**Kick-off: six-axis teaching robot arm for the school bench**

Technical colleges want an arm that behaves like a factory collaborative robot but stands on a classroom bench. We are a small builder of teaching robots. We plan 100 arms a year.

**Work**
- Working radius 650 mm, from the shoulder axis to the last joint's axis. Payload 1.5 kg at the tool face.
- With the same load, it returns to a taught point within 0.03 mm.
- Base and wrist joints turn at least 150° each way, the elbow 130°, the shoulder 90° from upright.
- Base, shoulder and elbow reach 90°/s, the first two wrist joints 120°/s and the last 180°/s.
- It runs pick-and-place at full payload through a 45-minute lesson, indoors at 15 to 30 °C.
- If power fails, it holds the payload at full reach.

**Fit**
- The bench has four M8 threads, 12 mm deep, on a 200 mm square. The mounting may cover 300 x 300 mm.
- The tool face follows ISO 9409-1-31.5-4-M5.
- Our existing cabinet supplies 24 V DC, 350 W, and speaks CAN. Its stop button opens the feed and lays a 1 ohm resistor across the arm's supply.
- One teacher carries the arm, so 11 kg at most with its mounting.

**Teaching and service**
- Students can open each joint and look inside without tools.
- A failed joint drive comes out as a unit, with hand tools.

**Money and means**
- Works cost: at most €7,000 per arm, bought parts included.
- Tooling budget: €3,000 for the whole product, which rules out any tool that needs thousands of pieces to repay it.
- Two people assemble. Nothing may depend on hand-fitting or scraping.

Please come back with the layout, the joint loads against the drives, and an honest list of what must be tested.

**Design reasoning**

## What 650 mm and 1.5 kg ask of each joint

I budget 2.4 kg for the upper arm with two drives, 1.2 kg for the forearm and 0.85 kg for each wrist housing. With the arm level, the shoulder holds 9.81 x (2.4 x 0.15 + 1.2 x 0.45 + 0.85 x 0.52 + 0.85 x 0.65 + 1.5 x 0.65) = 28 N m.

| Axis | Holding load, N m | Rated / peak, N m |
|---|---|---|
| J1 base | none from gravity | 30 / 55 |
| J2 shoulder | 28 | 34 / 55 |
| J3 elbow | 12 | 30 / 55 |
| J4 wrist | 3.5 | 5 / 12 |
| J5 wrist | 1.4 | 5 / 12 |
| J6 tool | near none, load centred | 5 / 12 |

With the arm level J1 swings about 1.7 kg m², so 30 N m gives about 18 rad/s². The hardest event is a brake closing on a moving arm. I estimate 77 N m there, and 21 N m in the wrist, still to be tested. Both exceed the peaks above, so the gears' momentary limits must cover them, or the brakes be made softer.

## Links that pass beside each other

The upper arm is 300 mm, the forearm 220 mm and the last wrist offset 130 mm, which makes 650 mm. The upper arm stands 114 mm beside the base axis and the forearm steps back 117 mm, so the forearm folds back beside the upper arm.

| Choice | Alternative | Why it loses |
|---|---|---|
| Strain wave gears | Planetary gears | 0.2° of play is 650 x tan 0.2° = 2.3 mm at the tool |
| Two drive sizes | The large one in all joints | Gear, motor and roller bearing alone add 0.22 kg per wrist joint, or 3.6 N m at the shoulder; 32 of 34 N m is then used |
| Three offset wrist axes | Axes meeting in one point | The links must be cranked to bring the axes back to one point; offset axes use one straight-necked housing twice |
| Printed nylon shells | Milled aluminium | Stiffer, but each hollow T-shape is cut from a large billet, against the cost aim |
| Printed nylon shells | Moulded shells | One mould exceeds the tooling budget |
| Wires outside at J2, J4 and J5 | All inside | A 10.2 mm power plug can't pass a 6 mm liner, so every joint would be threaded before its plugs are fitted |

## One drive cartridge, slid into a barrel

Each joint is a complete cartridge in a Ø90 barrel with 3 mm walls. J1 to J3 use a size 20 gear at 120:1 and a 0.5 N m motor: 60 N m before losses. J4 to J6 use size 14 at 100:1 and 0.16 N m: 16 N m before losses. The shoulder's 34 N m rating leaves 43% for losses.

A crossed roller bearing takes tilting and thrust in one row: 30 x 55 x 10 in the large size, 20 x 36 x 8 in the small. Long screws clamp gear housing, spacer, circular spline and bearing plate to the motor housing. Gaps of 0.4 mm stay open at the faces that mustn't seat first, so the bearing is always clamped.

The output side is harder, because its screws must sit inside the bearing. Eight M4 at 5 kN on Ø22 carry 8 x 5,000 x 0.10 x 0.011 = 44 N m by greasy friction. That covers the 28 N m hold but not the 55 N m peak, so two Ø3 pins carry the rest. The wrist's six M3 carry 12 N m and also have two pins.

Twelve M3 on Ø80 join flange and link at J2 and J3: 12 x 2,000 x 0.15 x 0.040 = 144 N m, above the brake stop. They pull against headed brass inserts, so the preload stays in metal while the nylon creeps.

## Knowing the angle, and holding it

A magnet ring on the rotor shaft commutates the motor. An optical code wheel on a tube from the gear's output reads the joint itself, past the gear's wind-up. The tube also carries the wires through J1 and J3.

The large brake holds 0.45 x 120 = 54 N m at the joint, against 28. The small one holds 0.15 x 100 = 15 N m, against 3.5. Each board cuts its brake coil below 17 V. A shoulder falling at 90°/s feeds 28 x 1.57 = 44 W into the cabinet's 1 ohm, or 6.6 V, so the brakes close.

## Materials and processes at 100 arms

| Pieces | Material | Process | What it asks of the shape |
|---|---|---|---|
| Base housing, upper arm, forearm, wrist housings | PA12 | nylon powder print, paint | 0.5 mm play on diameters |
| Seven caps | PETG | filament print | slanted face flat on the bed |
| Foot, link and tool flanges | aluminium 6061-T6 | turn, drill, paint; foot and tool flange tapped, the foot also slotted | round, holes along the axis |
| Gear housings, spacers, bearing plates, motor housings | aluminium 6061-T6 | turn, drill; the motor housings also tapped and notched | critical bores in one chucking |
| Output hubs | aluminium 7075-T6 | turn, drill | |
| Nut rings, rotor shaft | C45 steel | turn, drill, tap; shaft flats milled, seats ground | |
| Output tube | stainless 304 | drawn tube, faced, one end ground | |
| Base plate | S235, 4 mm | laser, countersink, powder coat | flat |
| Fan plate | aluminium 5052-H32 | laser | flat |
| Driver board | FR4, four layers | etch, place, reflow | one board for six joints |

Gears, motors, bearings, brakes, encoder parts, seals and connectors are bought.

## Wires and heat

350 W at 24 V is 14.6 A, just inside the 15 A connectors. Power and CAN are chained from board to board. Wires are tied to a post wherever they leave a barrel for the outside, and three in-line plug pairs in each chain split the harness.

The shoulder works hardest, so its cap has 20 vents and a 40 mm fan. Some air escapes by the slots in the barrel's side; the rest passes board and motor, goes through ways in the bulkhead and leaves by slits at the barrel's mouth. Every board cuts current back from 70 °C in the winding, and a joint that has stood for a second rests on its brake.

## Building from the foot upwards

1. Build each cartridge on the bench. The cam enters the gear last, and the stack screws are tightened while the rotor turns slowly.
2. Screw the foot to the plate, lower the base housing over J1, screw down its bulkhead and fit the board.
3. Screw the flanges of cartridges 2 to 5 to their links, with the driver passing beside the cartridge. Slide the next barrel over each, fix the bulkhead from the cap side and fit the board. Cartridge 6, with its tool flange, slides into the last barrel in the same way.
4. Tie the wires, snap on the caps, join the in-line plugs and teach the zeros.

Service runs the other way. The wires through J1 and J3 come out with their cartridge.

## Verdict on the brief

Two needs are missed: the 0.03 mm return, as the nylon warms, and safe contact: a collaborative robot stops when it touches someone, and this arm can't yet. The boards' contact stop, named below, isn't in the model that follows, and must be worked out and tested before release.

| Target | Verdict |
|---|---|
| 650 mm radius | met: 300 + 220 + 130 |
| 1.5 kg at full reach | holding torque met: 28 of 34 N m on the mass budget; the pieces exceed it by 0.5 kg, which adds 0.5 x 9.81 x 0.65 = 3.2 N m if all of it sits at the last axis, so about 31 of 34 N m |
| 0.03 mm return | missed as the links warm: 520 mm of nylon grows 0.0001 x 520 = 0.05 mm per °C, so they need carbon tubes or a correction by temperature; at steady heat to be tested; missed whenever a hub slips |
| Joint ranges | met joint by joint: 170, 110, 150, 170, 170 and 180° each way; over the bench the elbow barrel touches down at a shoulder angle of about 97°, and the controller bars poses where links would meet |
| Speeds | to be tested under load; the controller's limits are set at these speeds |
| 45-minute lesson | to be tested; heat is the doubt, so each motor's losses must first be set against what its barrel sheds at 30 °C |
| Hold without power | static hold met: 54 against 28 N m, and 15 against 3.5; the drop before the brakes close is to be tested |
| Bench threads, 300 mm square | met: 250 mm plate, screws enter 10.4 mm |
| Tool face | met: threads, recess, pin hole and outer Ø40 register; a plain Ø88 disc would leave the register out, so it is a raised step, which moves the tool out by 6 mm and adds 1.5 x 9.81 x 0.006 = 0.09 N m at J5 |
| 24 V, 350 W, CAN, stop | 24 V, CAN and stop met in layout; 350 W not shown: J1 to J3 at 35 N m and 90°/s alone give 3 x 35 x 1.57 = 165 W before losses, so the total draw must be worked out and capped |
| 11 kg | met: 8.7 kg budget; the pieces sum to about 9.2 kg |
| Opening without tools | caps snap off; the estimated 35 to 55 N pull is to be tested |
| Drive out as a unit | met in layout |
| €7,000 | not costed, so quotes must come before release; printed shells, turned rings, one board and two cartridge sizes serve it |
| €3,000 tooling | not costed; no piece needs a mould or die, but gauges and sizing tools must be priced |
| Two people, no hand-fitting | no fitting by layout: lengths held to 0.05 mm leave 0.1 mm of each clamp gap open; the hours for 100 arms have still to be summed |

Trade-offs, and what they still ask:
- **Sag.** The Ø75 x 4 nylon tube bends 20,000 x 300 / (1,700 x 564,000) = 0.006 rad under its mean moment. That is about 3 mm at the wrist from the upper arm alone, so 0.03 mm can only hold for repeated moves with one load and temperature.
- **Hub slip.** If hub friction lets go, a joint shifts about 0.15° either way, or 0.25° in the wrist, before the pins bear. At the shoulder that is 650 x tan 0.15° = 1.7 mm at the tool, so the controller holds running torque to 35 N m in J1 to J3 and 9 N m in J4 to J6, below the 44 and 12 N m that friction carries, and calls for a check of the zeros after a brake has stopped a moving arm. Lifting the level arm, the shoulder then has 35 - 28 = 7 N m to speed up with, or about 4 rad/s², and reaches 90°/s in 0.4 s; the 0.5 kg over budget can halve that acceleration and double the time. The 44 and 12 N m rest on assumed friction and preload, so a slip test must confirm both limits or lower them.
- **No hand release on the brakes.** With power off, about 160 N at the tool forces a joint, but the elbow takes (77 + 12) / 0.35 = 254 N where its load must be lifted too, too much with a hand caught in it. Each arm needs a 24 V battery box with a hold-down button, not in the model yet, which takes the brake's plug from under the joint's cap and frees that joint while someone bears the arm.
- **No hard stops.** The controller alone keeps the links apart. If it fails, the shoulder's 55 N m and 28 N m of weight can press on a hand with (55 + 28) / 0.1 = 830 N at 100 mm from the axis, so each driver board needs a second processor that cuts the motor and closes the brake on contact, whatever the controller asks. Its circuit, and what it senses contact by, have still to be worked out. Its force limits, and whether it can tell a hand from a picked-up load, must be found by test, and it makes the board dearer.
- **Tight caps.** The tallest plugs clear the J4 cap by about 1 mm.
- **Sensors.** The optical sensor's pads and the magnetic sensor's least field must be checked against data sheets before boards are ordered. The output's single sensor sits 10.7 mm from the axis, where 0.03 mm at the tool is 0.0005 mm, yet the tube has 0.08 mm of play in its bush; a second sensor opposite, or a closer guide, must be worked out.

design.py (build123d, millimetres) builds the pieces and their assembly, and ends with product, the parts list, where each made piece names the folder of its shop programs. Its other words: bodies: what moves as one, the first standing still; joins: how the copies of a body hold; joints: a tree, each at 0 in the pose drawn; couples: gears, screws, belts and cables; cables: drawn only; order: each copy with the way it comes from, and how far; show: about six seconds of the product at work; stands: false if it is held, hung or bolted down; mounted: what a wall, door or bench holds; yearly: how many are made in a year; spec: the ratings, loads, sizes and flows of such a product; drives: what moves each axis; tools: tool points with their payload; tolerances: datums, sizes and fits that matter, by piece. Part 1 of 3:

FILE: design.py
"""ARM-EDU-65: a six-axis desktop teaching arm with a drive cartridge in each joint barrel."""
import math
from functools import cache
from types import SimpleNamespace

from build123d import *


# ---- Pose: J1 from +X, J2 back from upright, J3 to J6 from straight
POSE = (-35, 10.5, 111, 9, -1.5, 0)
LIMITS = (170, 110, 150, 170, 170, 180)  # degrees each way; the controller keeps the links off each other and the bench

# ---- Base plate
PLATE_SIDE, PLATE_T, PLATE_CORNER = 250, 4, 16
BENCH_PITCH, BENCH_HOLE, WASHER_T = 200, 9, 1.6
BENCH_SCREW_L = 16
BENCH_Z = BENCH_SCREW_L - WASHER_T - PLATE_T  # the bench's top, above the tips of the screws that go into it
FOOT_D, FOOT_H = 108, 9.5
FOOT_PCD, FOOT_SCREWS, FOOT_M, FOOT_SINK = 78, 8, 4, 9.2  # screws from below
CHANNEL_W, CHANNEL_H = 8, 7  # cable way under the foot
GROMMET_BORE, GROMMET_L, GROMMET_AT = 5, 16, 28  # the plate squeezes it onto the wires in the channel

# ---- Links. A barrel's mouth and rim are measured from the tube or neck that crosses it.
UPPER_ARM_L, FOREARM_L = 300, 220
BARREL_D, TUBE_D, BLEND = 90, 75, 5
BARREL_WALL, TUBE_WALL = 3, 4
BARREL_R, BORE_R = BARREL_D / 2, BARREL_D / 2 - BARREL_WALL
BASE = SimpleNamespace(mouth=68, rim=61, neck=55, neck_d=89)
SHOULDER = SimpleNamespace(mouth=53, rim=68)
ELBOW = SimpleNamespace(mouth=54, rim=51)
ROOT = SimpleNamespace(mouth=57, rim=49)
WRIST_1 = SimpleNamespace(mouth=51, rim=53)
WRIST = SimpleNamespace(mouth=67, rim=56, neck=51, neck_d=TUBE_D)
SEAM_GAP, SEAM_W, CONE_W, CONE_D, TOOL_W, TOOL_D = 0.5, 6, 12, 77, 5, 88
MOUTH_RELIEF = 0.3  # a print stands this much further off the flange that turns under it
SLOTS = ((54, 22.5, 12), (-54, 22.5, 12), (180, 46.5, 15))  # angle, drop below the rim, width
SLOT_H = 5.5
SLITS, SLIT_ANGLE, SLIT_W, SLIT_H = 6, -15, 11, 1.5  # in the mouth of the shoulder barrel; the fan's air leaves by them
BULKHEAD_T, RIB_T, RIB_L = 8.5, 4, 20  # a rib stands behind each bulkhead screw
AIR_WAY_W, AIR_WAY_ARC = 4, 22  # between the ribs of a large bulkhead, outside the motor's flange
KEYWAY_W, KEYWAY_R = 14, 29  # in a small bulkhead: the leads of motor and brake lie in it as the cartridge slides in
END_WALL, WINDOW_D, WINDOW_Z = 8, 22, 15
WIRE_HOLE_ANGLE, WIRE_HOLE = -100, (12, 8)  # in the back of the base housing
BUNDLE_D, POST_R, POST_H, TIE_R, TIE_W, TIE_T = 5.2, 38.3, 8, 40.1, 1.8, 0.8  # wires are tied to a post where they leave a barrel
PRINT_PLAY = 0.5  # on the diameter, where a print slides over another piece

# ---- Caps. The origin is on the barrel's axis at the high rim; +X points to the tube.
CAP_RISE, CAP_SLANT, CAP_CHAMFER = 3.5, 12, 7.5
RIM_HIGH_X, RIM_LOW_X, RIM_DROP, RIM_BEND = 29, -36, 33, 20
NOTCH_ANGLE, NOTCH_W, NOTCH_H = 128, 10, 10
VENT_D, VENT_PITCH, VENT_SHIFT = 4.5, 12, -3
VENT_ROWS = {0: (-2, -1, 0, 1), 1: (-1.5, -0.5, 0.5, 1.5), 2: (-1, 0, 1, 2)}  # pitches along X, by row
CAP_T, LIP_T, LIP_H, LIP_DROP = 2.4, 1.8, 20, 41
BARB_ANGLES, BARB_ARC, BARB_DROP, BARB_L, BARB = (0, 105, -105), 8, 13, 4.4, 0.6
BARB_BACK, LEAD_IN = 30, 0.9  # degrees, so that a hand pulls a cap off; chamfer on skirt and rim
LENS_HOLE, LENS_HEAD, LENS_H = 3, 5, 1  # the clear lens in the middle of the base cap
FAN_SIDE, FAN_T, FAN_BORE, FAN_PITCH, FAN_EAR = 40, 10, 38, 32, 3  # behind the shoulder's vents
PLENUM_D, PLENUM_H, FAN_POST_D, FAN_PLATE_T, FAN_INSERT_L = 68, 3.6, 6.8, 1.5, 4  # all vents open into the plenum
FAN_PLATE_Z = -CAP_T - PLENUM_H - FAN_PLATE_T
LIP_R = BORE_R - PRINT_PLAY / 2
CAP_BORE_R = LIP_R - LIP_T

# ---- Drive cartridge: z runs from the barrel's mouth toward its cap
GEAR_BACK, MOTOR_FRONT, FLANGE_BACK = 33, 37, 44
FRONT_BEARING_Z, STATOR_Z, STATOR_STACK, WINDING_H = 37.5, 46, 14, 3
REAR_BEARING_Z, CAN_FLOOR, CAN_END = 63.5, 64, 70
BRAKE_D, BRAKE_H, BRAKE_PCD = 40, 11, 31
BRAKE_BACK = CAN_END + BRAKE_H
STANDOFF_H, BOARD_PCD = 8, 35
BOARD_Z, BOARD_D, BOARD_T, BOARD_HOLE = BRAKE_BACK + STANDOFF_H, 66, 1.6, 2.7
BOARD_TOP = BOARD_Z + BOARD_T
BOARD_BORE = 14  # a board lifts off over the code wheel's hub, and over the plugs of wires that pass through it
BRAKE_ANGLES, BOARD_ANGLES, LEAD_ANGLE, LEAD_W = (0, 120, 240), (60, 180, 300), 60, 8
LEAD_FLOOR = STATOR_Z + STATOR_STACK + 1
SHAFT_BORE, SHAFT_FLANGE_D, SHAFT_FLANGE_T = 10, 23, 4
WAVE_PILOT, WAVE_PCD, WAVE_SCREWS, WAVE_HEAD_BORE, WAVE_THREAD_L = 13, 19, 4, 4, 2.6  # the screw heads stay inside the smaller cam
BRAKE_SEAT, BRAKE_FLATS, ENCODER_SEAT, ENCODER_Z, SHAFT_END = 14, 13, 13, 81.5, 85
FRONT_BEARING, REAR_BEARING = (17, 26, 5), (15, 24, 5)  # 6803 and 6802, sealed, C3
OUTPUT_TUBE_D, OUTPUT_TUBE_BORE, OUTPUT_TUBE_Z, OUTPUT_TUBE_TOP = 9, 7, 22.5, 91.5  # bonded in the nut ring to a depth gauge, clear of the hub
BUSH_D, BUSH_L, BUSH_FIT = 11, 6, 0.03  # it centres the output tube in the rotor shaft, and keeps the grease from the encoders
JOURNAL_D, JOURNAL_Z = 8.92, 77  # the tube's ground end runs in the bush, which is sized to 9 H7 after pressing
# The motor's encoder is a two-pole magnet ring. The output's is an optical code wheel above it, so neither disturbs the other.
MAGNET_RING_D, MAGNET_RING_TOP, MAGNET_SENSOR_R = 24, 85.2, 10.4
WHEEL_D, WHEEL_T, WHEEL_HUB_D, WHEEL_RIM, WHEEL_SENSOR_R = 29, 0.8, 13, 0.6, 10.7  # its rim shuts the dust out
WHEEL_FACE = BOARD_Z - 2.4  # set by a gauge from the standoffs: 1.5 under the sensor
SET_SCREW_ANGLE, WHEEL_SCREW = 30, (JOURNAL_D / 2, 89.8, 2)  # radius of the tip, level, length
STACK_ANGLE, SHELL_SCREWS, SHELL_ANGLE, SEAL_W = 15, 6, 30, 4
CLAMP_GAP = 0.4  # left open at each face that mustn't seat before the crossed roller bearing is clamped
SLEEVE_L, SLEEVE_RIM, SLEEVE_HEAD_T, SLEEVE_SQUEEZE = 8, 1.25, 1.5, 0.04
HUB_SPIGOT, LINK_FLOOR, HEAD_BORE = 4, 2.3, 6
INSERT_HOLE, INSERT_L, INSERT_HEAD, INSERT_HEAD_T = 4, 6, 6, 0.8
DOWEL_D, DOWEL_L, DOWEL_HOLE, STACK_DOWEL_HOLE = 3, 8, 2.97, 3.1
FRONT_DOWEL_L, REAR_DOWEL_L, DOWEL_IN_SPLINE = 20, 12, 2  # the stack's dowels meet in the circular spline
SHRINK_FIT, RING_FIT, PIN_FIT = 0.06, 0.01, 0.02  # interference of a stator, a ball bearing's ring and a hub pin
REGISTER_PLAY = 0.01  # on the diameters that centre the gear
CUP_PIN_PLAY = 0.05  # so that the hub pins only key the flexspline, and its register alone centres it
LINER_BORE, LINER_TOP = 6, OUTPUT_TUBE_TOP + 1
CLEARANCE = {2: 2.2, 2.5: 2.7, 3: 3.4, 4: 4.5, 5: 5.5}
PITCH = {2: 0.4, 2.5: 0.45, 3: 0.5, 4: 0.7, 5: 0.8}
TAP_ROOM, REAM_ROOM = 1.5, 0.6  # a blind hole's flat-bottomed core goes so many pitches past its thread, or so far past the reamer


def polar(r, angle, z=0):
    return r * math.cos(math.radians(angle)), r * math.sin(math.radians(angle)), z


def connector(poles, pitch, hole, width, depth, socket, top, elbow=0):
    """A socket on the board and its plug: their heights, and how far an angled plug's wires leave from its middle."""
    return SimpleNamespace(**locals())


# ---- Wiring. All sockets stand on the board's open side, the tall ones where the cap is highest: kind, radius and angle
XT30, MR30 = connector(2, 5, 1.8, 10.2, 5.2, 8, 17, 4.5), connector(3, 3.5, 1.9, 13.2, 5.2, 8, 17, 4.5)
PH2, ZH4, ZH2 = connector(2, 2, 0.75, 5.9, 4.5, 6, 8), connector(4, 1.5, 0.73, 7.5, 3.5, 4.5, 5.6), connector(2, 1.5, 0.73, 4.5, 3.5, 4.5, 5.6)
ELBOW_H, SOCKET_WALL = 3.6, 0.6
SOCKETS = {"power in": (XT30, 26, 0), "power out": (XT30, 26, -28), "motor": (MR30, 26, 32), "brake": (ZH4, 23.8, 62),
           "bus in": (PH2, 27.5, -52), "bus out": (PH2, 27.5, -69), "fan": (ZH2, 18, 22)}
POWER = SimpleNamespace(name="power", d=2.5, pitch=XT30.pitch, plug=(XT30.width, XT30.depth, 14))
BUS = SimpleNamespace(name="bus", d=1.5, pitch=PH2.pitch, plug=(8, 6.5, 20))  # JST SM in line
PHASE_D, THIN_LEAD_D = 1.5, 1

# ---- Tool face
TOOL_PCD, TOOL_RECESS, TOOL_THREAD, TOOL_PIN = 31.5, 20, 5, 5  # ISO 9409-1-31.5-4-M5
TOOL_STEP_D, TOOL_STEP_H = 40, 6  # the outer register, raised from the disc
TOOL_FACE = -TOOL_W - TOOL_STEP_H
TOOL_THREAD_L, TOOL_PIN_L = 7.5, 6  # blind, so that nothing reaches the gear housing behind the flange


def cartridge(**sizes):
    """The sizes of one cartridge, with the levels that follow from its gear and bearing."""
    g = SimpleNamespace(**sizes)
    g.cup_z, g.spline_z = GEAR_BACK - g.cup_l, GEAR_BACK - g.spline_t
    g.bearing_back = g.cup_z - g.hub_t
    g.bearing_z = g.bearing_back - g.bearing[2]
    g.seal_z = g.bearing_z - SEAL_W - 0.2
    g.nose_z = g.seal_z - 1
    g.head_z = FLANGE_BACK - 0.5 - g.stack_screw
    g.nut_z, g.nut_back = g.cup_z + g.boss_t, g.cup_z + g.boss_t + g.nut_t
    g.pin_z = g.nut_back - 0.5 - g.pin_l
    g.body_d, g.winding_d, g.stator_seat = g.gear_d + 4, g.stator_d - 2, g.stator_d - SHRINK_FIT
    return g


# J1 to J3 have a strain wave set of size 20, J4 to J6 of size 14; the cup's boss and the cam are drilled to order
LARGE = cartridge(ratio=120, gear_d=70, spline_t=6, cup_l=14, cup_d=50, cam_d=36, boss_d=32, boss_t=3, room_d=54, stack_pcd=62, stack_n=12, stack_screw=40,
                  bearing=(30, 55, 10), seal=(37, 47), hub_d=37, hub_t=3.5, hub_pcd=22, hub_n=8, hub_m=4, hub_hole=4.3, pin_d=3, pin_l=18, pin_pcd=25,
                  hub_head_z=1, recess_d=31, way_d=10, nut_d=32, nut_t=4, stator_d=50, rotor_d=30, can_d=55, flange_d=74,
                  shell_pcd=67, shell_m=4, sleeve_d=7, link_pcd=80, link_n=12, pilot_d=40)
SMALL = cartridge(ratio=100, gear_d=50, spline_t=4.5, cup_l=11, cup_d=35, cam_d=25, boss_d=21, boss_t=2.5, room_d=38.5, stack_pcd=44, stack_n=6, stack_screw=35,
                  bearing=(20, 36, 8), seal=(25, 32), hub_d=25, hub_t=3, hub_pcd=14, hub_n=6, hub_m=3, hub_hole=3.2, pin_d=2.5, pin_l=16, pin_pcd=15.5,
                  hub_head_z=2.7, recess_d=TOOL_RECESS, way_d=7, nut_d=22, nut_t=3.5, stator_d=36, rotor_d=22, can_d=40, flange_d=60,
                  shell_pcd=53, shell_m=3, sleeve_d=6, link_pcd=66, link_n=6, pilot_d=56)
WRIST_BOSS_Z = SMALL.head_z - 3.8  # a wrist flange stays 0.8 below the heads of the stack screws


# ---- Sketch helpers
def circle(pcd, count, start=0):
    """The (x, y) of a bolt circle."""
    return [polar(pcd / 2, start + k * 360 / count)[:2] for k in range(count)]


def at_angles(pcd, angles):
    return [polar(pcd / 2, a)[:2] for a in angles]


def on_level(points, z):
    return [(x, y, z) for x, y in points]


def link_circle(g):
    return circle(g.link_pcd, g.link_n, 180 / g.link_n)


def shell_circle(g):
    return circle(g.shell_pcd, SHELL_SCREWS, SHELL_ANGLE)


def shell_dowel(g):
    return polar(g.shell_pcd / 2, 180)[:2]


def stack_circle(g):
    return circle(g.stack_pcd, g.stack_n, STACK_ANGLE)


def stack_dowel(g):
    """One line of holes, in which two dowels clock the five rings of the stack."""
    return circle(g.stack_pcd, 1)


def hub_circle(g):
    return circle(g.hub_pcd, g.hub_n)


def hub_pins(g):
    """Two pins between the hub screws key flexspline, nut ring and flange to the hub."""
    return circle(g.pin_pcd, 2, 180 / g.hub_n)


def wave_circle():
    return circle(WAVE_PCD, WAVE_SCREWS, 45)


def board_circle():
    return at_angles(BOARD_PCD, BOARD_ANGLES)


def fan_holes():
    return [(VENT_SHIFT + x, y) for x, y in circle(FAN_PITCH * math.sqrt(2), 4, 45)]


def chamfered(corners):
    """The outline through (r, z) corners; a third number chamfers that corner."""
    points = []
    for before, corner, after in zip(corners[-1:] + corners, corners, corners[1:] + corners[:1]):
        if len(corner) == 2:
            points.append(corner)
            continue
        for other in (before, after):
            share = corner[2] / math.dist(corner[:2], other[:2])
            points.append(tuple(corner[i] + (other[i] - corner[i]) * share for i in (0, 1)))
    return points


def section(corners):
    """Half the section of a round piece, to be revolved about Z."""
    with BuildSketch(Plane.XZ) as sketch:
        Polygon(*chamfered(corners), align=None)
    return sketch.sketch


def ring(bore, outside, z0, z1, edge=0.3):
    return [(bore / 2, z0, edge), (outside / 2, z0, edge), (outside / 2, z1, edge), (bore / 2, z1, edge)]


UP, DOWN = (Align.CENTER, Align.CENTER, Align.MIN), (Align.CENTER, Align.CENTER, Align.MAX)
OUTWARD = (Align.MIN, Align.CENTER, Align.CENTER)


def blind_thread(m, length):
    """A blind tapped hole along +Z."""
    with BuildPart() as hole:
        Cylinder(m / 2, length, align=UP)
        Cylinder((m - PITCH[m]) / 2, length + TAP_ROOM * PITCH[m], align=UP)
    return hole.part


# ---- Base plate
def bench_corners():
    return [(x * BENCH_PITCH / 2, y * BENCH_PITCH / 2) for x, y in ((-1, -1), (1, -1), (1, 1), (-1, 1))]


def bench_holes():
    return bench_corners() + circle(BENCH_PITCH, 2)


def foot_circle():
    return circle(FOOT_PCD, FOOT_SCREWS, 180 / FOOT_SCREWS)


def make_base_plate():
    with BuildPart() as plate:
        with BuildSketch():
            RectangleRounded(PLATE_SIDE, PLATE_SIDE, PLATE_CORNER)
            with Locations(*bench_holes()):
                Circle(BENCH_HOLE / 2, mode=Mode.SUBTRACT)
        extrude(amount=PLATE_T)
        with Locations(Plane.XY.rotated((180, 0, 0))), Locations(*foot_circle()):
            CounterSinkHole(CLEARANCE[FOOT_M] / 2, FOOT_SINK / 2, counter_sink_angle=90)
    return plate.part


# ---- Shells
def rim_level(angle):
    """How far the rim lies below its highest, at that angle from the tube."""
    share = (RIM_HIGH_X - polar(BORE_R, angle)[0]) / (RIM_HIGH_X - RIM_LOW_X)
    return -RIM_DROP * min(max(share, 0), 1)


def above_rim(z):
    """Side view of all that lies above the parting of barrel and cap."""
    with BuildSketch(Plane.XZ) as sketch:
        Polygon((BARREL_R + 1, z + 30), (-BARREL_R - 1, z + 30), (-BARREL_R - 1, z - RIM_DROP), (RIM_LOW_X, z - RIM_DROP),
                (RIM_HIGH_X, z), (BARREL_R + 1, z), align=None)
        fillet(sketch.vertices().filter_by_position(Axis.X, RIM_LOW_X - 1, RIM_HIGH_X + 1), RIM_BEND)
    return sketch.sketch


def barb_sector(corners, angle, arc):
    """The sketch of a barb or its pocket, on the radial plane where its arc begins."""
    return section(corners).rotate(Axis.Z, angle - arc / 2)


def notch_exit(barrel, side=1):
    """Where wires leave a barrel: the angle, and the height above its tube."""
    return side * NOTCH_ANGLE, barrel.rim + rim_level(NOTCH_ANGLE) + NOTCH_H / 2


BASE_EXIT, WRIST_EXIT = (WIRE_HOLE_ANGLE, 0), (SLOTS[1][0], WRIST.rim - SLOTS[1][1])


def exit_place(angle, z):
    return Rot(0, 0, angle) * Pos(0, 0, z)


def tie_post():
    """A headed post on the barrel's wall, under wires that leave along +X."""
    with BuildPart() as post:
        for length, rim in ((BORE_R + 0.5 - POST_R, 0), (TIE_T, TIE_T)):
            with BuildSketch(Plane.YZ.offset(POST_R)), Locations((0, -(BUNDLE_D + POST_H) / 2)):
                SlotOverall(POST_H, BUNDLE_D + 2 * rim, rotation=90)
            extrude(amount=length)
    return post.part


def rim_edges(part, radius):
    """The edges on that radius which follow the sloping rim."""
    return [e for e in part.edges() if e.geom_type != GeomType.LINE and all(abs(math.hypot(*tuple(e @ t)[:2]) - radius) < 0.01 for t in (0, 0.4, 1))]


@cache
def rim_room():
    """What lies above a barrel's rim, and its bore down to the end of the cap's skirt, with the lead-in for the cap."""
    with BuildPart() as room:
        extrude(above_rim(0), BARREL_R + 1, both=True)
        with Locations(Rot(0, 0, 180)):
            Cylinder(BORE_R, 2 * LIP_DROP)
        chamfer([e for e in rim_edges(room.part, BORE_R) if -LIP_DROP + 1 < e.center().Z < 1], LEAD_IN)
    return room.part


def bulkhead(g):
    """The floor that carries cartridge g, with its ribs; its seat is z = 0."""
    can, flange = (g.can_d + PRINT_PLAY) / 2, (g.flange_d + PRINT_PLAY) / 2 + 0.2
    with BuildPart() as floor:
        revolve(section([(can, 0, 0.5), (BARREL_R, 0), (BARREL_R, BULKHEAD_T), (can, BULKHEAD_T)]), Axis.Z)
        with BuildSketch():
            with Locations(*shell_circle(g)):
                Circle(g.sleeve_d / 2)
            with Locations(shell_dowel(g)):
                Circle((DOWEL_D + PRINT_PLAY) / 2)
            if g is LARGE:
                with PolarLocations(0, SHELL_SCREWS, SHELL_ANGLE + 180 / SHELL_SCREWS):
                    SlotArc(Edge.make_circle(BORE_R - 0.4 - AIR_WAY_W / 2, Plane.XY, -AIR_WAY_ARC / 2, AIR_WAY_ARC / 2), AIR_WAY_W)
            else:
                with Locations(Rot(0, 0, LEAD_ANGLE)):
                    RectangleRounded(KEYWAY_R, KEYWAY_W, 3, align=(Align.MIN, Align.CENTER))
        extrude(amount=BULKHEAD_T, mode=Mode.SUBTRACT)
        with Locations(*on_level(shell_circle(g), SLEEVE_L)):  # drawn as the sleeves' hot heads leave them
            Cylinder(g.sleeve_d / 2 + SLEEVE_RIM, BULKHEAD_T, align=UP, mode=Mode.SUBTRACT)
        rib = section([(flange, 1), (flange, -RIB_L / 2), (BORE_R + 1, -RIB_L - 5), (BORE_R + 1, 1)])
        for k in range(SHELL_SCREWS):
            extrude(rib.rotate(Axis.Z, SHELL_ANGLE + k * 360 / SHELL_SCREWS), RIB_T / 2, both=True)
    return floor.part


def barrel_room(barrel, g=None, exits=(), slots=SLOTS):
    """All that is taken out of a barrel: it leaves the wall, the tie posts, and the bulkhead."""
    floor = -barrel.mouth + (MOUTH_RELIEF if g else END_WALL)
    with BuildPart() as room:
        with Locations((0, 0, floor)):
            Cylinder(BORE_R, barrel.rim - floor + 1, align=UP)
        if g:
            with Locations((0, 0, floor)):
                Cylinder(BARREL_R + 1, 1, align=DOWN)
            with Locations((0, 0, FLANGE_BACK - barrel.mouth)):
                add(bulkhead(g), mode=Mode.SUBTRACT)
            revolve(section([(BORE_R - 1, floor), (BORE_R + 0.8, floor), (BORE_R - 1, floor + 1.8)]), Axis.Z)
        with Locations((0, 0, barrel.rim)):
            add(rim_room())
        for angle, drop, width in slots:
            with Locations(Rot(0, 0, angle) * Pos(BORE_R - 2, 0, barrel.rim - drop)):
                Box(BARREL_WALL + 4, width, SLOT_H, align=OUTWARD)
        for angle in BARB_ANGLES:
            z = barrel.rim + rim_level(angle) - BARB_DROP
            pocket = [(BORE_R - 1, z + 0.1), (BORE_R + 1, z + 0.1), (BORE_R + 1, z - BARB_L), (BORE_R - 1, z - BARB_L)]
            revolve(barb_sector(pocket, angle, BARB_ARC + 1), Axis.Z, BARB_ARC + 1)
        for where in exits:
            with Locations(exit_place(*where)):
                add(tie_post(), mode=Mode.SUBTRACT)
    return room.part


def flange_holes(g):
    """Holes for the headed inserts and the dowel in the face that a link flange is screwed to; the face is z = 0."""
    with BuildPart() as holes:
        with Locations(*link_circle(g)):
            Cylinder(INSERT_HOLE / 2, INSERT_L + 1, align=DOWN)
            Cylinder(INSERT_HEAD / 2, INSERT_HEAD_T, align=DOWN)
        with Locations((g.link_pcd / 2, 0)):
            Cylinder((DOWEL_D + PRINT_PLAY) / 2, DOWEL_L / 2 + 1, align=DOWN)
    return holes.part


def pilot_bore(g, depth):
    """The bore that takes a seam flange's pilot, with its lead-in."""
    r = (g.pilot_d + PRINT_PLAY) / 2
    return [(0, 0), (r + 0.8, 0), (r, -0.8), (r, -depth), (0, -depth)]


def blends(part):
    """The edges where a tube meets a barrel."""
    return [e for e in part.edges() if e.geom_type not in (GeomType.LINE, GeomType.CIRCLE)]


def neck_end(barrel):
    return Pos(barrel.neck, 0, 0) * Rot(0, 90, 0)


def far_barrel(length):
    return Pos(length, 0, 0) * Rot(0, 0, 180)


ROOT_FACE = Pos(0, 0, -ROOT.mouth) * Rot(180, 0, 0)


def link_body(near, far, length):
    """Two barrels and the tube between them, hollow in the tube only."""
    with BuildPart() as link:
        for barrel, place in ((near, Pos()), (far, far_barrel(length))):
            with Locations(place * Pos(0, 0, -barrel.mouth) * Rot(0, 0, 180)):
                Cylinder(BARREL_R, barrel.mouth + barrel.rim + 1, align=UP)
        with Locations(Rot(0, 90, 0)):
            Cylinder(TUBE_D / 2, length, align=UP)
        fillet(blends(link), BLEND + 1)
        with BuildPart(mode=Mode.SUBTRACT):
            with Locations(Rot(0, 90, 0)):
                Cylinder(TUBE_D / 2 - TUBE_WALL, length, align=UP)
            with Locations((0, 0, 0), (length, 0, 0)):
                Cylinder(BARREL_R + 1, BARREL_D, mode=Mode.SUBTRACT)
        with Locations(Pos(0, 0, WINDOW_Z) * Rot(0, 90, 0)):
            Cylinder(WINDOW_D / 2, length, align=UP, mode=Mode.SUBTRACT)
    return link.part


def housing_body(barrel):
    """One barrel with its neck."""
    with BuildPart() as housing:
        with Locations(Pos(0, 0, -barrel.mouth) * Rot(0, 0, 180)):
            Cylinder(BARREL_R, barrel.mouth + barrel.rim + 1, align=UP)
        with Locations(Rot(0, 90, 0)):
            Cylinder(barrel.neck_d / 2, barrel.neck, align=UP)
        fillet(blends(housing), BLEND)
        with Locations(Pos(0, 0, WINDOW_Z - 5) * Rot(0, 90, 0)):
            Cylinder(WINDOW_D / 2 - 3, barrel.neck, align=UP, mode=Mode.SUBTRACT)
    return housing.part


def make_base_housing():
    with BuildPart() as housing:
        add(housing_body(BASE))
        with BuildPart(mode=Mode.SUBTRACT):
            with Locations(Rot(0, 90, 0)):
                Cylinder(LARGE.link_pcd / 2 - 5, BASE.neck - END_WALL + 2, align=UP)
            Cylinder(BARREL_R + 0.5, BARREL_D, mode=Mode.SUBTRACT)
        revolve(section(pilot_bore(LARGE, END_WALL)).moved(neck_end(BASE)), Axis.X, mode=Mode.SUBTRACT)
        with Locations(neck_end(BASE)):
            add(flange_holes(LARGE), mode=Mode.SUBTRACT)
        add(barrel_room(BASE, LARGE, slots=()), mode=Mode.SUBTRACT)
        with Locations(exit_place(*BASE_EXIT) * Pos(BORE_R - 1, 0, 0)):
            Box(2 * BARREL_WALL, *WIRE_HOLE, align=OUTWARD, mode=Mode.SUBTRACT)
        with Locations(exit_place(*BASE_EXIT)):
            add(tie_post())
    return housing.part


def make_upper_arm():
    with BuildPart() as arm:
        add(link_body(SHOULDER, ELBOW, UPPER_ARM_L))
        add(barrel_room(SHOULDER, LARGE, [notch_exit(SHOULDER)]), mode=Mode.SUBTRACT)
        with Locations(far_barrel(UPPER_ARM_L)):
            add(barrel_room(ELBOW, LARGE, [notch_exit(ELBOW), notch_exit(ELBOW, -1)]), mode=Mode.SUBTRACT)
        with Locations((0, 0, -SHOULDER.mouth)), PolarLocations(BORE_R - 2, SLITS, SLIT_ANGLE):
            Box(BARREL_WALL + 4, SLIT_W, 2 * SLIT_H, align=OUTWARD, mode=Mode.SUBTRACT)
    return arm.part


def make_forearm():
    with BuildPart() as arm:
        add(link_body(ROOT, WRIST_1, FOREARM_L))
        add(barrel_room(ROOT), mode=Mode.SUBTRACT)
        with Locations(far_barrel(FOREARM_L)):
            add(barrel_room(WRIST_1, SMALL, [notch_exit(WRIST_1)]), mode=Mode.SUBTRACT)
        with Locations(ROOT_FACE * Pos(0, 0, -1)), Locations(*link_circle(LARGE)):
            Cylinder(4.5, END_WALL + 1, align=DOWN)
        revolve(section(pilot_bore(LARGE, END_WALL)).moved(ROOT_FACE), Axis.Z, mode=Mode.SUBTRACT)
        with Locations(ROOT_FACE):
            add(flange_holes(LARGE), mode=Mode.SUBTRACT)
    return arm.part


def make_wrist_housing():
    spigot = (SMALL.pilot_d - PRINT_PLAY) / 2
    with BuildPart() as housing:
        add(housing_body(WRIST))
        with BuildPart(mode=Mode.SUBTRACT):
            with Locations(Rot(0, 90, 0)):
                Cylinder(spigot - 4, WRIST.neck, align=UP)
            Cylinder(BARREL_R + 0.5, BARREL_D, mode=Mode.SUBTRACT)
        revolve(section([(spigot - 4, 0), (spigot, 0), (spigot, 4, 0.8), (spigot - 4, 4)]).moved(neck_end(WRIST)), Axis.X)
        with Locations(neck_end(WRIST)):
            add(flange_holes(SMALL), mode=Mode.SUBTRACT)
        add(barrel_room(WRIST, SMALL, [notch_exit(WRIST), WRIST_EXIT]), mode=Mode.SUBTRACT)
    return housing.part


# ---- Caps
CAP_FACE = Plane(origin=(0, 0, CAP_RISE), x_dir=(math.cos(math.radians(CAP_SLANT)), 0, math.sin(math.radians(CAP_SLANT))),
                 z_dir=(-math.sin(math.radians(CAP_SLANT)), 0, math.cos(math.radians(CAP_SLANT))))


def slanted_drum(radius, below_face, edge):
    with BuildPart() as drum:
        Cylinder(radius, 4 * RIM_DROP)
        split(bisect_by=CAP_FACE.offset(-below_face), keep=Keep.BOTTOM)
        chamfer(drum.edges().filter_by(GeomType.ELLIPSE), edge)
    return drum.part


def cap_body(notches):
    with BuildPart() as cap:
        add(slanted_drum(BARREL_R, 0, CAP_CHAMFER))
        extrude(above_rim(0), BARREL_R + 1, both=True, mode=Mode.INTERSECT)
        with BuildPart() as skirt:
            Cylinder(LIP_R, 2 * LIP_DROP)
            extrude(above_rim(-LIP_H), BARREL_R + 1, both=True, mode=Mode.INTERSECT)
            chamfer([e for e in rim_edges(skirt.part, LIP_R) if e.center().Z < 0], LEAD_IN)
            extrude(above_rim(0.5), BARREL_R + 1, both=True, mode=Mode.SUBTRACT)
        for angle in BARB_ANGLES:
            z = rim_level(angle) - BARB_DROP
            root, tip, back = BORE_R - BARB, BORE_R + BARB, BARB / math.tan(math.radians(BARB_BACK))
            barb = [(root, z + back), (tip, z - back), (tip, z - back - 0.4), (root, z - BARB_L)]
            revolve(barb_sector(barb, angle, BARB_ARC), Axis.Z, BARB_ARC)
        add(slanted_drum(CAP_BORE_R, CAP_T, CAP_CHAMFER - 3.5), mode=Mode.SUBTRACT)
        for angle, drop, width in SLOTS[:2]:  # the skirt leaves these slots open
            with Locations(Rot(0, 0, angle) * Pos(BORE_R, 0, -drop)):
                Box(2 * BARREL_WALL, width + 2, SLOT_H + 3, mode=Mode.SUBTRACT)
        for angle in notches:
            with BuildSketch(Plane.YZ.rotated((0, 0, angle))):
                with Locations((0, rim_level(angle) - LIP_H)):
                    SlotOverall(2 * (NOTCH_H + LIP_H), NOTCH_W, rotation=90)
            extrude(amount=BARREL_R + 1, mode=Mode.SUBTRACT)
    return cap.part


def squared_cap(notches):
    """A cap with its slanted face at z = 0, which lies on the printer's bed."""
    with BuildPart() as cap:
        with Locations(CAP_FACE.location.inverse()):
            add(cap_body(notches))
    return cap.part


@cache
def make_cap():
    return squared_cap([NOTCH_ANGLE])


def make_elbow_cap():
    return squared_cap([NOTCH_ANGLE, -NOTCH_ANGLE])


def make_vented_cap():
    vents = [(VENT_SHIFT + k * VENT_PITCH, row * VENT_PITCH * math.sin(math.radians(60))) for row in range(-2, 3) for k in VENT_ROWS[abs(row)]]
    with BuildPart() as cap:
        add(make_cap())
        with Locations(*vents):
            Hole(VENT_D / 2, CAP_T + 3)
        with BuildSketch(Plane.XY.offset(-CAP_T / 2)):
            Circle(PLENUM_D / 2)
            Circle(PLENUM_D / 2 - LIP_T, mode=Mode.SUBTRACT)
            with Locations(*fan_holes()):
                Circle(FAN_POST_D / 2)
        extrude(amount=-CAP_T / 2 - PLENUM_H)
        with Locations(*on_level(fan_holes(), -CAP_T - PLENUM_H)):
            Cylinder(INSERT_HOLE / 2, FAN_INSERT_L + 0.5, align=UP, mode=Mode.SUBTRACT)
    return cap.part


def make_base_cap():
    with BuildPart() as cap:
        add(make_cap())
        Hole(LENS_HOLE / 2, CAP_T + 3)
    return cap.part


def make_fan_plate():
    """It closes the plenum round the fan, which so draws only outside air."""
    with BuildPart() as plate:
        with BuildSketch():
            Circle(PLENUM_D / 2)
            with Locations((VENT_SHIFT, 0)):
                Circle(FAN_BORE / 2, mode=Mode.SUBTRACT)
            with Locations(*fan_holes()):
                Circle(CLEARANCE[3] / 2, mode=Mode.SUBTRACT)
        extrude(amount=FAN_PLATE_T)
    return plate.part


# ---- Link flanges: each is the output of a cartridge, and the ring that shows between two barrels
def flange_hub(g):
    """From the recess for the hub screws, through the cable way and round the bearing seat, to the seal's track."""
    seat, end = (g.bearing[0] - REGISTER_PLAY) / 2, g.bearing_back - HUB_SPIGOT - CLAMP_GAP
    return [(g.recess_d / 2, g.hub_head_z), (g.way_d / 2, g.hub_head_z, 0.4), (g.way_d / 2, end, 0.4), (seat, end, 0.4),
            (seat, g.bearing_z), (g.seal[0] / 2, g.bearing_z, 0.3)]


def foot_section():
    return flange_hub(LARGE) + [(LARGE.seal[0] / 2, -SEAM_GAP), (BARREL_R - 0.5, -SEAM_GAP), (FOOT_D / 2, 1 - FOOT_H),
                                (FOOT_D / 2, -FOOT_H, 0.3), (LARGE.recess_d / 2, -FOOT_H, 0.5)]


def seam_flange_section():
    pilot = LARGE.pilot_d / 2
    return flange_hub(LARGE) + [(LARGE.seal[0] / 2, -SEAM_GAP), (BARREL_R, -SEAM_GAP, 0.4), (BARREL_R, -SEAM_W, 0.4), (pilot, -SEAM_W),
                                (pilot, -SEAM_W - 4, 0.8), (LARGE.recess_d / 2, -SEAM_W - 4, 0.5)]


def wrist_boss(d):
    """The boss that carries a small cartridge's hub down to its flange."""
    return flange_hub(SMALL) + [(SMALL.seal[0] / 2, WRIST_BOSS_Z), (d / 2, WRIST_BOSS_Z, 0.5), (d / 2, -SEAM_GAP)]


def cone_flange_section():
    return wrist_boss(32) + [(BARREL_R, -SEAM_GAP, 0.4), (BARREL_R, -1.5), (CONE_D / 2, -CONE_W), (SMALL.pilot_d / 2, -CONE_W, 0.5),
                             (SMALL.pilot_d / 2, -4), (SMALL.recess_d / 2, -4, 0.5)]


def tool_flange_section():
    return wrist_boss(44) + [(TOOL_D / 2, -SEAM_GAP, 0.4), (TOOL_D / 2, -TOOL_W, 1.5), (TOOL_STEP_D / 2, -TOOL_W),
                             (TOOL_STEP_D / 2, TOOL_FACE, 0.5), (TOOL_RECESS / 2, TOOL_FACE, 0.5)]


def flange_body(g, corners):
    with BuildPart() as flange:
        revolve(section(corners), Axis.Z)
        with Locations(*on_level(circle(g.hub_pcd, g.hub_n), g.hub_head_z)):
            Cylinder(g.hub_hole / 2, g.bearing_back, align=UP, mode=Mode.SUBTRACT)
        with Locations(*on_level(hub_pins(g), g.hub_head_z)):
            Cylinder((g.pin_d + PIN_FIT) / 2, g.bearing_back, align=UP, mode=Mode.SUBTRACT)
    return flange.part


def link_flange(g, corners, width):
    with BuildPart() as flange:
        add(flange_body(g, corners))
        with Locations(*on_level(link_circle(g), -SEAM_GAP)):
            CounterBoreHole(CLEARANCE[3] / 2, HEAD_BORE / 2, width - SEAM_GAP - LINK_FLOOR)
        with Locations((g.link_pcd / 2, 0, -SEAM_GAP)):
            Hole(DOWEL_HOLE / 2)
    return flange.part


def make_foot():
    with BuildPart() as foot:
        add(flange_body(LARGE, foot_section()))
        with Locations(*foot_circle()):
            Hole(FOOT_M / 2)
        with Locations((0, 0, -FOOT_H)):
            Box(CHANNEL_W, FOOT_D, CHANNEL_H, align=(Align.CENTER, Align.MIN, Align.MIN), mode=Mode.SUBTRACT)
    return foot.part


def make_seam_flange():
    return link_flange(LARGE, seam_flange_section(), SEAM_W)


def make_cone_flange():
    return link_flange(SMALL, cone_flange_section(), CONE_W)


def make_tool_flange():
    with BuildPart() as flange:
        add(flange_body(SMALL, tool_flange_section()))
        with Locations(*on_level(circle(TOOL_PCD, 4, 45), TOOL_FACE)):
            add(blind_thread(TOOL_THREAD, TOOL_THREAD_L), mode=Mode.SUBTRACT)
        with Locations((TOOL_PCD / 2, 0, TOOL_FACE)):
            Cylinder(TOOL_PIN / 2, TOOL_PIN_L, align=UP, mode=Mode.SUBTRACT)
            Cylinder(TOOL_PIN / 2 - 0.1, TOOL_PIN_L + REAM_ROOM, align=UP, mode=Mode.SUBTRACT)
    return flange.part


# ---- Made pieces of the cartridges
def gear_housing_section(g):
    """Seal, crossed roller bearing and circular spline all sit in bores that open to the back."""
    lip, mouth, step = g.seal[0] / 2 + 1.5, MOTOR_FRONT - CLAMP_GAP, g.bearing_back - CLAMP_GAP
    gear, o_ring = g.gear_d / 2, MOTOR_FRONT - 1.5
    return [(lip, g.nose_z), (g.body_d / 2, g.nose_z, 0.5), (g.body_d / 2, mouth, 0.2),
            (gear + 0.8, mouth, 0.2), (gear + 0.8, o_ring), (gear, o_ring, 0.3), (gear, step), (g.bearing[1] / 2, step, 0.5),
            (g.bearing[1] / 2, g.bearing_z), (g.seal[1] / 2, g.bearing_z, 0.5), (g.seal[1] / 2, g.seal_z), (lip, g.seal_z)]


def gear_spacer_section(g):
    lip, outside = g.bearing[1] / 2 - g.bearing[2] / 2 + 1.5, g.gear_d / 2 - 0.05
    return [(lip, g.bearing_back, 0.3), (outside, g.bearing_back, 0.5), (outside, g.spline_z, 0.3), (g.room_d / 2, g.spline_z, 0.3),
            (g.room_d / 2, g.cup_z + 0.5), (lip, g.cup_z + 0.5, 0.3)]


def bearing_plate_section(g):
    seat, back, lip = (FRONT_BEARING[1] - RING_FIT) / 2, FRONT_BEARING_Z + FRONT_BEARING[2], SHAFT_FLANGE_D / 2 + 0.5
    rim, spigot = (g.gear_d - REGISTER_PLAY) / 2, (g.stator_seat - 2 * REGISTER_PLAY) / 2
    return [(g.room_d / 2, GEAR_BACK, 0.3), (rim, GEAR_BACK, 0.5), (rim, MOTOR_FRONT, 0.2), (spigot, MOTOR_FRONT), (spigot, MOTOR_FRONT + 2.5, 0.5),
            (seat + 2.5, MOTOR_FRONT + 2.5), (seat + 2.5, back, 0.3), (seat, back, 0.5), (seat, FRONT_BEARING_Z), (lip, FRONT_BEARING_Z),
            (lip, GEAR_BACK + 1, 0.3), (g.room_d / 2, GEAR_BACK + 1)]


def motor_housing_section(g):
    seat, floor, stop = (REAR_BEARING[1] - RING_FIT) / 2, REAR_BEARING_Z + REAR_BEARING[2], STATOR_Z + STATOR_STACK
    return [(g.stator_seat / 2, MOTOR_FRONT, 0.5), (g.flange_d / 2, MOTOR_FRONT, 0.3), (g.flange_d / 2, FLANGE_BACK, 0.8), (g.can_d / 2, FLANGE_BACK),
            (g.can_d / 2, CAN_END, 0.8), (seat - 1.5, CAN_END), (seat - 1.5, floor), (seat, floor), (seat, CAN_FLOOR, 0.5),
            (g.winding_d / 2, CAN_FLOOR), (g.winding_d / 2, stop), (g.stator_seat / 2, stop)]


def output_hub_section(g):
    bore, seat, front = g.way_d / 2, (g.bearing[0] - REGISTER_PLAY) / 2, g.bearing_back - HUB_SPIGOT
    return [(bore, front), (seat, front, 0.4), (seat, g.bearing_back), (g.hub_d / 2, g.bearing_back, 0.3), (g.hub_d / 2, g.cup_z + 1, 0.3),
            (g.boss_d / 2, g.cup_z + 1, 0.3), (g.boss_d / 2, g.cup_z), (bore, g.cup_z)]


def nut_ring_section(g):
    return ring(OUTPUT_TUBE_D + 0.03, g.nut_d, g.nut_z, g.nut_back)


def shaft_seats():
    """The ground seats of cam, front bearing and rear bearing: diameter, from, to."""
    step = REAR_BEARING_Z - 0.5
    return ((WAVE_PILOT - REGISTER_PLAY, GEAR_BACK - 3, GEAR_BACK), (FRONT_BEARING[0] + RING_FIT, FRONT_BEARING_Z, step),
            (REAR_BEARING[0] - 0.03, step, step + REAR_BEARING[2] + 1))


def rotor_shaft_section(stock=0):
    (pilot, front, _), (first, _, step), (second, _, land) = [(d / 2 + stock, z0, z1) for d, z0, z1 in shaft_seats()]
    back = GEAR_BACK + SHAFT_FLANGE_T
    return [(SHAFT_BORE / 2, front), (pilot, front, 0.4), (pilot, GEAR_BACK), (SHAFT_FLANGE_D / 2, GEAR_BACK, 0.2),
            (SHAFT_FLANGE_D / 2, back, 0.2), (first + 1, back), (first + 1, FRONT_BEARING_Z), (first, FRONT_BEARING_Z), (first, step, 0.3),
            (second, step), (second, land, 0.3), (BRAKE_SEAT / 2 - 0.02, land), (BRAKE_SEAT / 2 - 0.02, ENCODER_Z, 0.3),
            (ENCODER_SEAT / 2 - 0.02, ENCODER_Z), (ENCODER_SEAT / 2 - 0.02, SHAFT_END, 0.2), (BUSH_D / 2, SHAFT_END, 0.3),
            (BUSH_D / 2, SHAFT_END - BUSH_L), (SHAFT_BORE / 2, SHAFT_END - BUSH_L)]


def output_tube_section(journal=JOURNAL_D):
    bore, outside = OUTPUT_TUBE_BORE / 2, OUTPUT_TUBE_D / 2
    step = [(outside, JOURNAL_Z), (journal / 2, JOURNAL_Z)] * (journal < OUTPUT_TUBE_D)
    return [(bore, OUTPUT_TUBE_Z, 0.3), (outside, OUTPUT_TUBE_Z, 0.3), *step, (journal / 2, OUTPUT_TUBE_TOP, 0.3), (bore, OUTPUT_TUBE_TOP, 0.3)]


def drilled(corners, *holes):
    """A turned piece with through holes: (places, diameter) for each kind."""
    with BuildPart() as piece:
        revolve(section(corners), Axis.Z)
        for points, d in holes:
            with Locations(*on_level(points, GEAR_BACK)):
                Cylinder(d / 2, 2 * GEAR_BACK, mode=Mode.SUBTRACT)
    return piece.part


def stack_ring(g, corners):
    return drilled(corners, (stack_circle(g), CLEARANCE[3]), (stack_dowel(g), STACK_DOWEL_HOLE))


def output_hub(g):
    return drilled(output_hub_section(g), (hub_circle(g), g.hub_hole), (hub_pins(g), g.pin_d - PIN_FIT))


def nut_ring(g):
    return drilled(nut_ring_section(g), (hub_circle(g), g.hub_m), (hub_pins(g), g.pin_d + PIN_FIT))


def gear_housing(g):
    with BuildPart() as housing:
        revolve(section(gear_housing_section(g)), Axis.Z)
        with Locations(Pos(0, 0, g.nose_z) * Rot(180, 0, 0)):
            with Locations(*[(x, -y) for x, y in stack_circle(g)]):
                CounterBoreHole(CLEARANCE[3] / 2, HEAD_BORE / 2, g.head_z - g.nose_z, g.bearing_back - g.nose_z)
            with Locations(*stack_dowel(g)):
                Hole(DOWEL_HOLE / 2, g.bearing_back - g.nose_z)
    return housing.part


def motor_housing(g):
    with BuildPart() as housing:
        revolve(section(motor_housing_section(g)), Axis.Z)
        for points, d in ((stack_circle(g), 3), (shell_circle(g), g.shell_m), ([shell_dowel(g), *stack_dowel(g)], DOWEL_HOLE)):
            with Locations(*on_level(points, FLANGE_BACK)):
                Cylinder(d / 2, FLANGE_BACK - MOTOR_FRONT, align=DOWN, mode=Mode.SUBTRACT)
        with Locations(*on_level(at_angles(BRAKE_PCD, BRAKE_ANGLES), CAN_END)):
            Cylinder(2.5 / 2, CAN_END - CAN_FLOOR, align=DOWN, mode=Mode.SUBTRACT)
        with BuildSketch(Plane.XY.offset(CAN_END)):
            with Locations(Rot(0, 0, LEAD_ANGLE) * Pos(lead_notch(g) + 5, 0)):
                SlotCenterToCenter(10, LEAD_W)
        extrude(amount=LEAD_FLOOR - CAN_END, mode=Mode.SUBTRACT)
    return housing.part


def lead_notch(g):
    """The radius of the centre of the round end of the notch for the motor's leads."""
    return g.winding_d / 2 + 1


def make_large_gear_housing():
    return gear_housing(LARGE)


def make_small_gear_housing():
    return gear_housing(SMALL)


def make_large_gear_spacer():
    return stack_ring(LARGE, gear_spacer_section(LARGE))


def make_small_gear_spacer():
    return stack_ring(SMALL, gear_spacer_section(SMALL))


def make_large_bearing_plate():
    return stack_ring(LARGE, bearing_plate_section(LARGE))

def make_small_bearing_plate():
    return stack_ring(SMALL, bearing_plate_section(SMALL))


def make_large_output_hub():
    return output_hub(LARGE)


def make_small_output_hub():
    return output_hub(SMALL)


def make_large_nut_ring():
    return nut_ring(LARGE)


def make_small_nut_ring():
    return nut_ring(SMALL)


def make_large_motor_housing():
    return motor_housing(LARGE)


def make_small_motor_housing():
    return motor_housing(SMALL)


def make_rotor_shaft():
    with BuildPart() as shaft:
        revolve(section(rotor_shaft_section()), Axis.Z)
        with Locations(*on_level(wave_circle(), GEAR_BACK)):
            add(blind_thread(2, WAVE_THREAD_L), mode=Mode.SUBTRACT)
        with Locations((0, 0, CAN_END)), PolarLocations(BRAKE_FLATS / 2, 2):
            Box(2, BRAKE_SEAT, SHAFT_END - CAN_END, align=(Align.MIN, Align.CENTER, Align.MIN), mode=Mode.SUBTRACT)
    return shaft.part


def make_output_tube():
    with BuildPart() as tube:
        revolve(section(output_tube_section()), Axis.Z)
    return tube.part


def socket_place(name):
    """Its x, y and turn on the board. The power plugs' wires leave toward the middle, the motor's toward the rim."""
    kind, r, angle = SOCKETS[name]
    return *polar(r, angle)[:2], angle + (90 if kind is XT30 else -90)


def make_driver_board():
    with BuildPart() as board:
        with BuildSketch():
            Circle(BOARD_D / 2)
            Circle(BOARD_BORE / 2, mode=Mode.SUBTRACT)
            with Locations(*board_circle()):
                Circle(BOARD_HOLE / 2, mode=Mode.SUBTRACT)
            for name, (kind, _, _) in SOCKETS.items():
                x, y, turn = socket_place(name)
                with Locations(Pos(x, y) * Rot(0, 0, turn)), GridLocations(kind.pitch, 0, kind.poles, 1):
                    Circle(kind.hole / 2, mode=Mode.SUBTRACT)
        extrude(amount=BOARD_T)
    return board.part


# ---- Bought parts, to their catalogue sizes. Teeth, balls, rollers and knurls are left off, and the oval cam is drawn round
def revolved(corners):
    with BuildPart() as piece:
        revolve(section(corners), Axis.Z)
    return piece.part


@cache
def make_cap_screw(m, length):
    """ISO 4762."""
    head, key = {2: (3.8, 1.5), 2.5: (4.5, 2), 3: (5.5, 2.5), 4: (7, 3), 8: (13, 6)}[m]
    with BuildPart() as screw:
        revolve(section([(0, -length), (m / 2, -length, 0.1 * m), (m / 2, 0), (head / 2, 0), (head / 2, m, 0.09 * m), (0, m)]), Axis.Z)
        with BuildSketch(Plane.XY.offset(m)):
            RegularPolygon(key / 2, 6, major_radius=False)
        extrude(amount=-0.55 * m, mode=Mode.SUBTRACT)
    return screw.part


def make_foot_screw():
    """ISO 10642 M4 x 12."""
    with BuildPart() as screw:
        revolve(section([(0, -12), (2, -12, 0.4), (2, -2.5), (4.5, 0), (0, 0)]), Axis.Z)
        with BuildSketch():
            RegularPolygon(2.5 / 2, 6, major_radius=False)
        extrude(amount=-1.8, mode=Mode.SUBTRACT)
    return screw.part


def make_washer():
    """ISO 7089 M8."""
    return revolved([(4.2, 0), (8, 0), (8, WASHER_T), (4.2, WASHER_T)])


# Inserts and sleeves are melted in. Their knurls, 0.5 over the printed holes, are drawn at the holes' size
def make_insert():
    """The link flange is drawn down on its head, so that the screw's preload stays in metal."""
    hole, head = INSERT_HOLE / 2, INSERT_HEAD / 2
    return revolved([(1.5, -INSERT_L), (hole, -INSERT_L), (hole, -INSERT_HEAD_T), (head, -INSERT_HEAD_T), (head, 0), (1.5, 0)])


def make_fan_insert():
    return revolved([(1.5, -FAN_INSERT_L), (INSERT_HOLE / 2, -FAN_INSERT_L), (INSERT_HOLE / 2, 0), (1.5, 0)])


def make_sleeve(g):
    """It is melted in to a stop just short of the bulkhead's seat, however thick the print: its head squeezes the nylon as the screw draws it home."""
    bore, skin, head, under = CLEARANCE[g.shell_m] / 2, g.sleeve_d / 2 + 0.02, g.sleeve_d / 2 + SLEEVE_RIM, SLEEVE_L - SLEEVE_SQUEEZE
    return revolved([(bore, 0), (skin, 0), (skin, under), (head, under), (head, SLEEVE_L + SLEEVE_HEAD_T), (bore, SLEEVE_L + SLEEVE_HEAD_T)])


def make_set_screw(length):
    """ISO 4026 M2."""
    with BuildPart() as screw:
        revolve(section([(0, -length), (1, -length, 0.24), (1, 0), (0, 0)]), Axis.Z)
        with BuildSketch():
            RegularPolygon(0.9 / 2, 6, major_radius=False)
        extrude(amount=-0.39 * min(length, 4), mode=Mode.SUBTRACT)
    return screw.part


def make_tube_bush():
    return revolved(ring(OUTPUT_TUBE_D, BUSH_D + BUSH_FIT, SHAFT_END - BUSH_L, SHAFT_END, 0.25))


def make_lens():
    with BuildPart() as lens:
        revolve(section([(0, -CAP_T - 1), (LENS_HOLE / 2 - 0.1, -CAP_T - 1, 0.3), (LENS_HOLE / 2 - 0.1, 0), (LENS_HEAD / 2, 0),
                         (LENS_HEAD / 2, LENS_H), (0, LENS_H)]), Axis.Z)
        fillet(lens.edges().group_by(Axis.Z)[-1], 0.8 * LENS_H)
    return lens.part


def make_fan():
    """Frame, struts and motor; the blades are left off"""
    with BuildPart() as fan:
        with BuildSketch(), Locations((VENT_SHIFT, 0)):
            RectangleRounded(FAN_SIDE, FAN_SIDE, 4)
            Circle(FAN_BORE / 2, mode=Mode.SUBTRACT)
            Circle(10)
        extrude(amount=-FAN_T)
        with Locations((VENT_SHIFT, 0, -FAN_T)), PolarLocations(0, 2, 0, 180):
            Box(FAN_SIDE - 1, 2, 1.5, align=UP)
        with Locations(Pos(0, 0, -FAN_T) * Rot(180, 0, 0)), Locations(*fan_holes()):
            CounterBoreHole(CLEARANCE[3] / 2, HEAD_BORE / 2, FAN_T - FAN_EAR, FAN_T)
    return fan.part


def make_grommet():
    return revolved(ring(GROMMET_BORE, CHANNEL_W, 0, GROMMET_L))


def make_cable_tie():
    """As drawn tight round the wires and their post, with its tail cut off."""
    with BuildPart() as tie:
        with BuildSketch(Plane.YZ), Locations((0, -POST_H / 2)):
            SlotOverall(BUNDLE_D + POST_H + 2 * TIE_T, BUNDLE_D + 2 * TIE_T, rotation=90)
            SlotOverall(BUNDLE_D + POST_H, BUNDLE_D, rotation=90, mode=Mode.SUBTRACT)
        extrude(amount=TIE_W / 2, both=True)
        with Locations((0, 0, -BUNDLE_D / 2 - POST_H - 0.2)):
            Box(3.4, 3.4, 3, align=DOWN)
    return tie.part


@cache
def make_dowel(d=DOWEL_D, length=DOWEL_L):
    return revolved([(0, 0), (d / 2, 0, 0.1 * d), (d / 2, length, 0.1 * d), (0, length)])


def make_ball_bearing_inner(bore, outside, width):
    return revolved([(bore / 2, 0, 0.3), (bore / 2 + 1.45, 0), (bore / 2 + 1.45, width), (bore / 2, width, 0.3)])


def make_ball_bearing_outer(bore, outside, width):
    return revolved([(bore / 2 + 1.5, 0), (outside / 2, 0, 0.3), (outside / 2, width, 0.3), (bore / 2 + 1.5, width)])


def roller_track(g, play):
    """The vee between a crossed roller bearing's rings."""
    bore, outside, width = g.bearing
    r, z, vee = (bore + outside) / 4 - 1 + play, g.bearing_z + width / 2, width / 4
    return [(r, g.bearing_z), (r, z - vee), (r + vee, z), (r, z + vee), (r, g.bearing_back)]


def make_roller_bearing_inner(g):
    return revolved([(g.bearing[0] / 2, g.bearing_z, 0.4), *roller_track(g, 0), (g.bearing[0] / 2, g.bearing_back, 0.4)])


def make_roller_bearing_outer(g):
    return revolved([(g.bearing[1] / 2, g.bearing_back, 0.4), *roller_track(g, 0.06)[::-1], (g.bearing[1] / 2, g.bearing_z, 0.4)])


def make_lip_seal(g):
    shaft, bore, z = g.seal[0] / 2, g.seal[1] / 2 + 0.1, g.seal_z
    return revolved([(bore, z, 0.4), (bore, z + SEAL_W), (bore - 1, z + SEAL_W), (bore - 1, z + 1), (shaft + 1.4, z + 1),
                     (shaft + 0.7, z + 3.4), (shaft - 0.1, z + 3), (shaft + 0.6, z)])


def make_o_ring(g):
    with BuildPart() as o_ring:
        Torus(g.gear_d / 2 + 0.5, 0.5)
    return o_ring.part


def make_circular_spline(g):
    return stack_ring(g, ring(g.cup_d + 1.7, g.gear_d - REGISTER_PLAY, g.spline_z, GEAR_BACK))


def make_flexspline(g):
    bore, boss, cup, web = OUTPUT_TUBE_D / 2 + 0.05, (g.boss_d - REGISTER_PLAY) / 2, g.cup_d / 2, g.cup_z + 1.5
    return drilled([(bore, g.cup_z), (boss, g.cup_z, 0.3), (boss, web), (cup + 0.4, web, 0.4), (cup + 0.4, g.spline_z), (cup + 0.8, g.spline_z + 0.4),
                    (cup + 0.8, GEAR_BACK), (cup, GEAR_BACK), (cup, web + 0.4, 0.2), (boss, web + 0.4), (boss, g.nut_z), (bore, g.nut_z)],
                   (hub_circle(g), g.hub_hole), (hub_pins(g), g.pin_d + CUP_PIN_PLAY))


def make_wave_generator(g):
    """The cam inside its thin ball bearing, whose cage lies in the groove."""
    front, race = g.nut_back + 0.5 + (g is LARGE), g.cup_d / 35
    with BuildPart() as cam:
        revolve(section(ring(WAVE_PILOT, g.cup_d - 0.1, front, GEAR_BACK)), Axis.Z)
        revolve(section(ring(g.cam_d + 2 * race, g.cup_d - 2 * race, front - 1, front + 0.8)), Axis.Z, mode=Mode.SUBTRACT)
        with Locations(Pos(0, 0, front) * Rot(180, 0, 0)), Locations(*wave_circle()):
            CounterBoreHole(CLEARANCE[2] / 2, WAVE_HEAD_BORE / 2, GEAR_BACK - 2 - front, g.spline_t)
    return cam.part


def make_stator(g):
    """A lamination stack between its potted end windings."""
    bore, stack, coil, back = g.rotor_d / 2 + 0.4, g.stator_d / 2, g.winding_d / 2 - 0.5, STATOR_Z + STATOR_STACK
    return revolved([(bore, STATOR_Z), (bore + 0.6, STATOR_Z), (bore + 0.6, STATOR_Z - WINDING_H, 1), (coil, STATOR_Z - WINDING_H, 1), (coil, STATOR_Z),
                     (stack, STATOR_Z, 0.3), (stack, back, 0.4), (coil, back), (coil, back + WINDING_H, 1), (bore + 0.6, back + WINDING_H, 1),
                     (bore + 0.6, back), (bore, back)])


def make_rotor(g):
    """Magnets on a sleeve, which bears on the front bearing's inner ring."""
    bore, front, back = FRONT_BEARING[0] / 2 + 0.02, FRONT_BEARING_Z + FRONT_BEARING[2], STATOR_Z + STATOR_STACK + 0.5
    return revolved([(bore, front, 0.3), (bore + 1.2, front), (bore + 1.2, STATOR_Z - 0.5), (g.rotor_d / 2, STATOR_Z - 0.5, 0.3),
                     (g.rotor_d / 2, back, 0.3), (bore, back)])


def make_brake():
    z = CAN_END
    with BuildPart() as brake:
        revolve(section([(9, z), (BRAKE_D / 2, z, 0.3), (BRAKE_D / 2, BRAKE_BACK, 0.3), (9, BRAKE_BACK), (9, z + 4), (13, z + 4),
                         (13, z + 1.5), (9, z + 1.5)]), Axis.Z)
        with Locations(*on_level(at_angles(BRAKE_PCD, BRAKE_ANGLES), BRAKE_BACK)):
            Hole(CLEARANCE[2.5] / 2, BRAKE_H)
        with Locations(*on_level(board_circle(), BRAKE_BACK)):
            Hole(2.5 / 2, 7)
    return brake.part
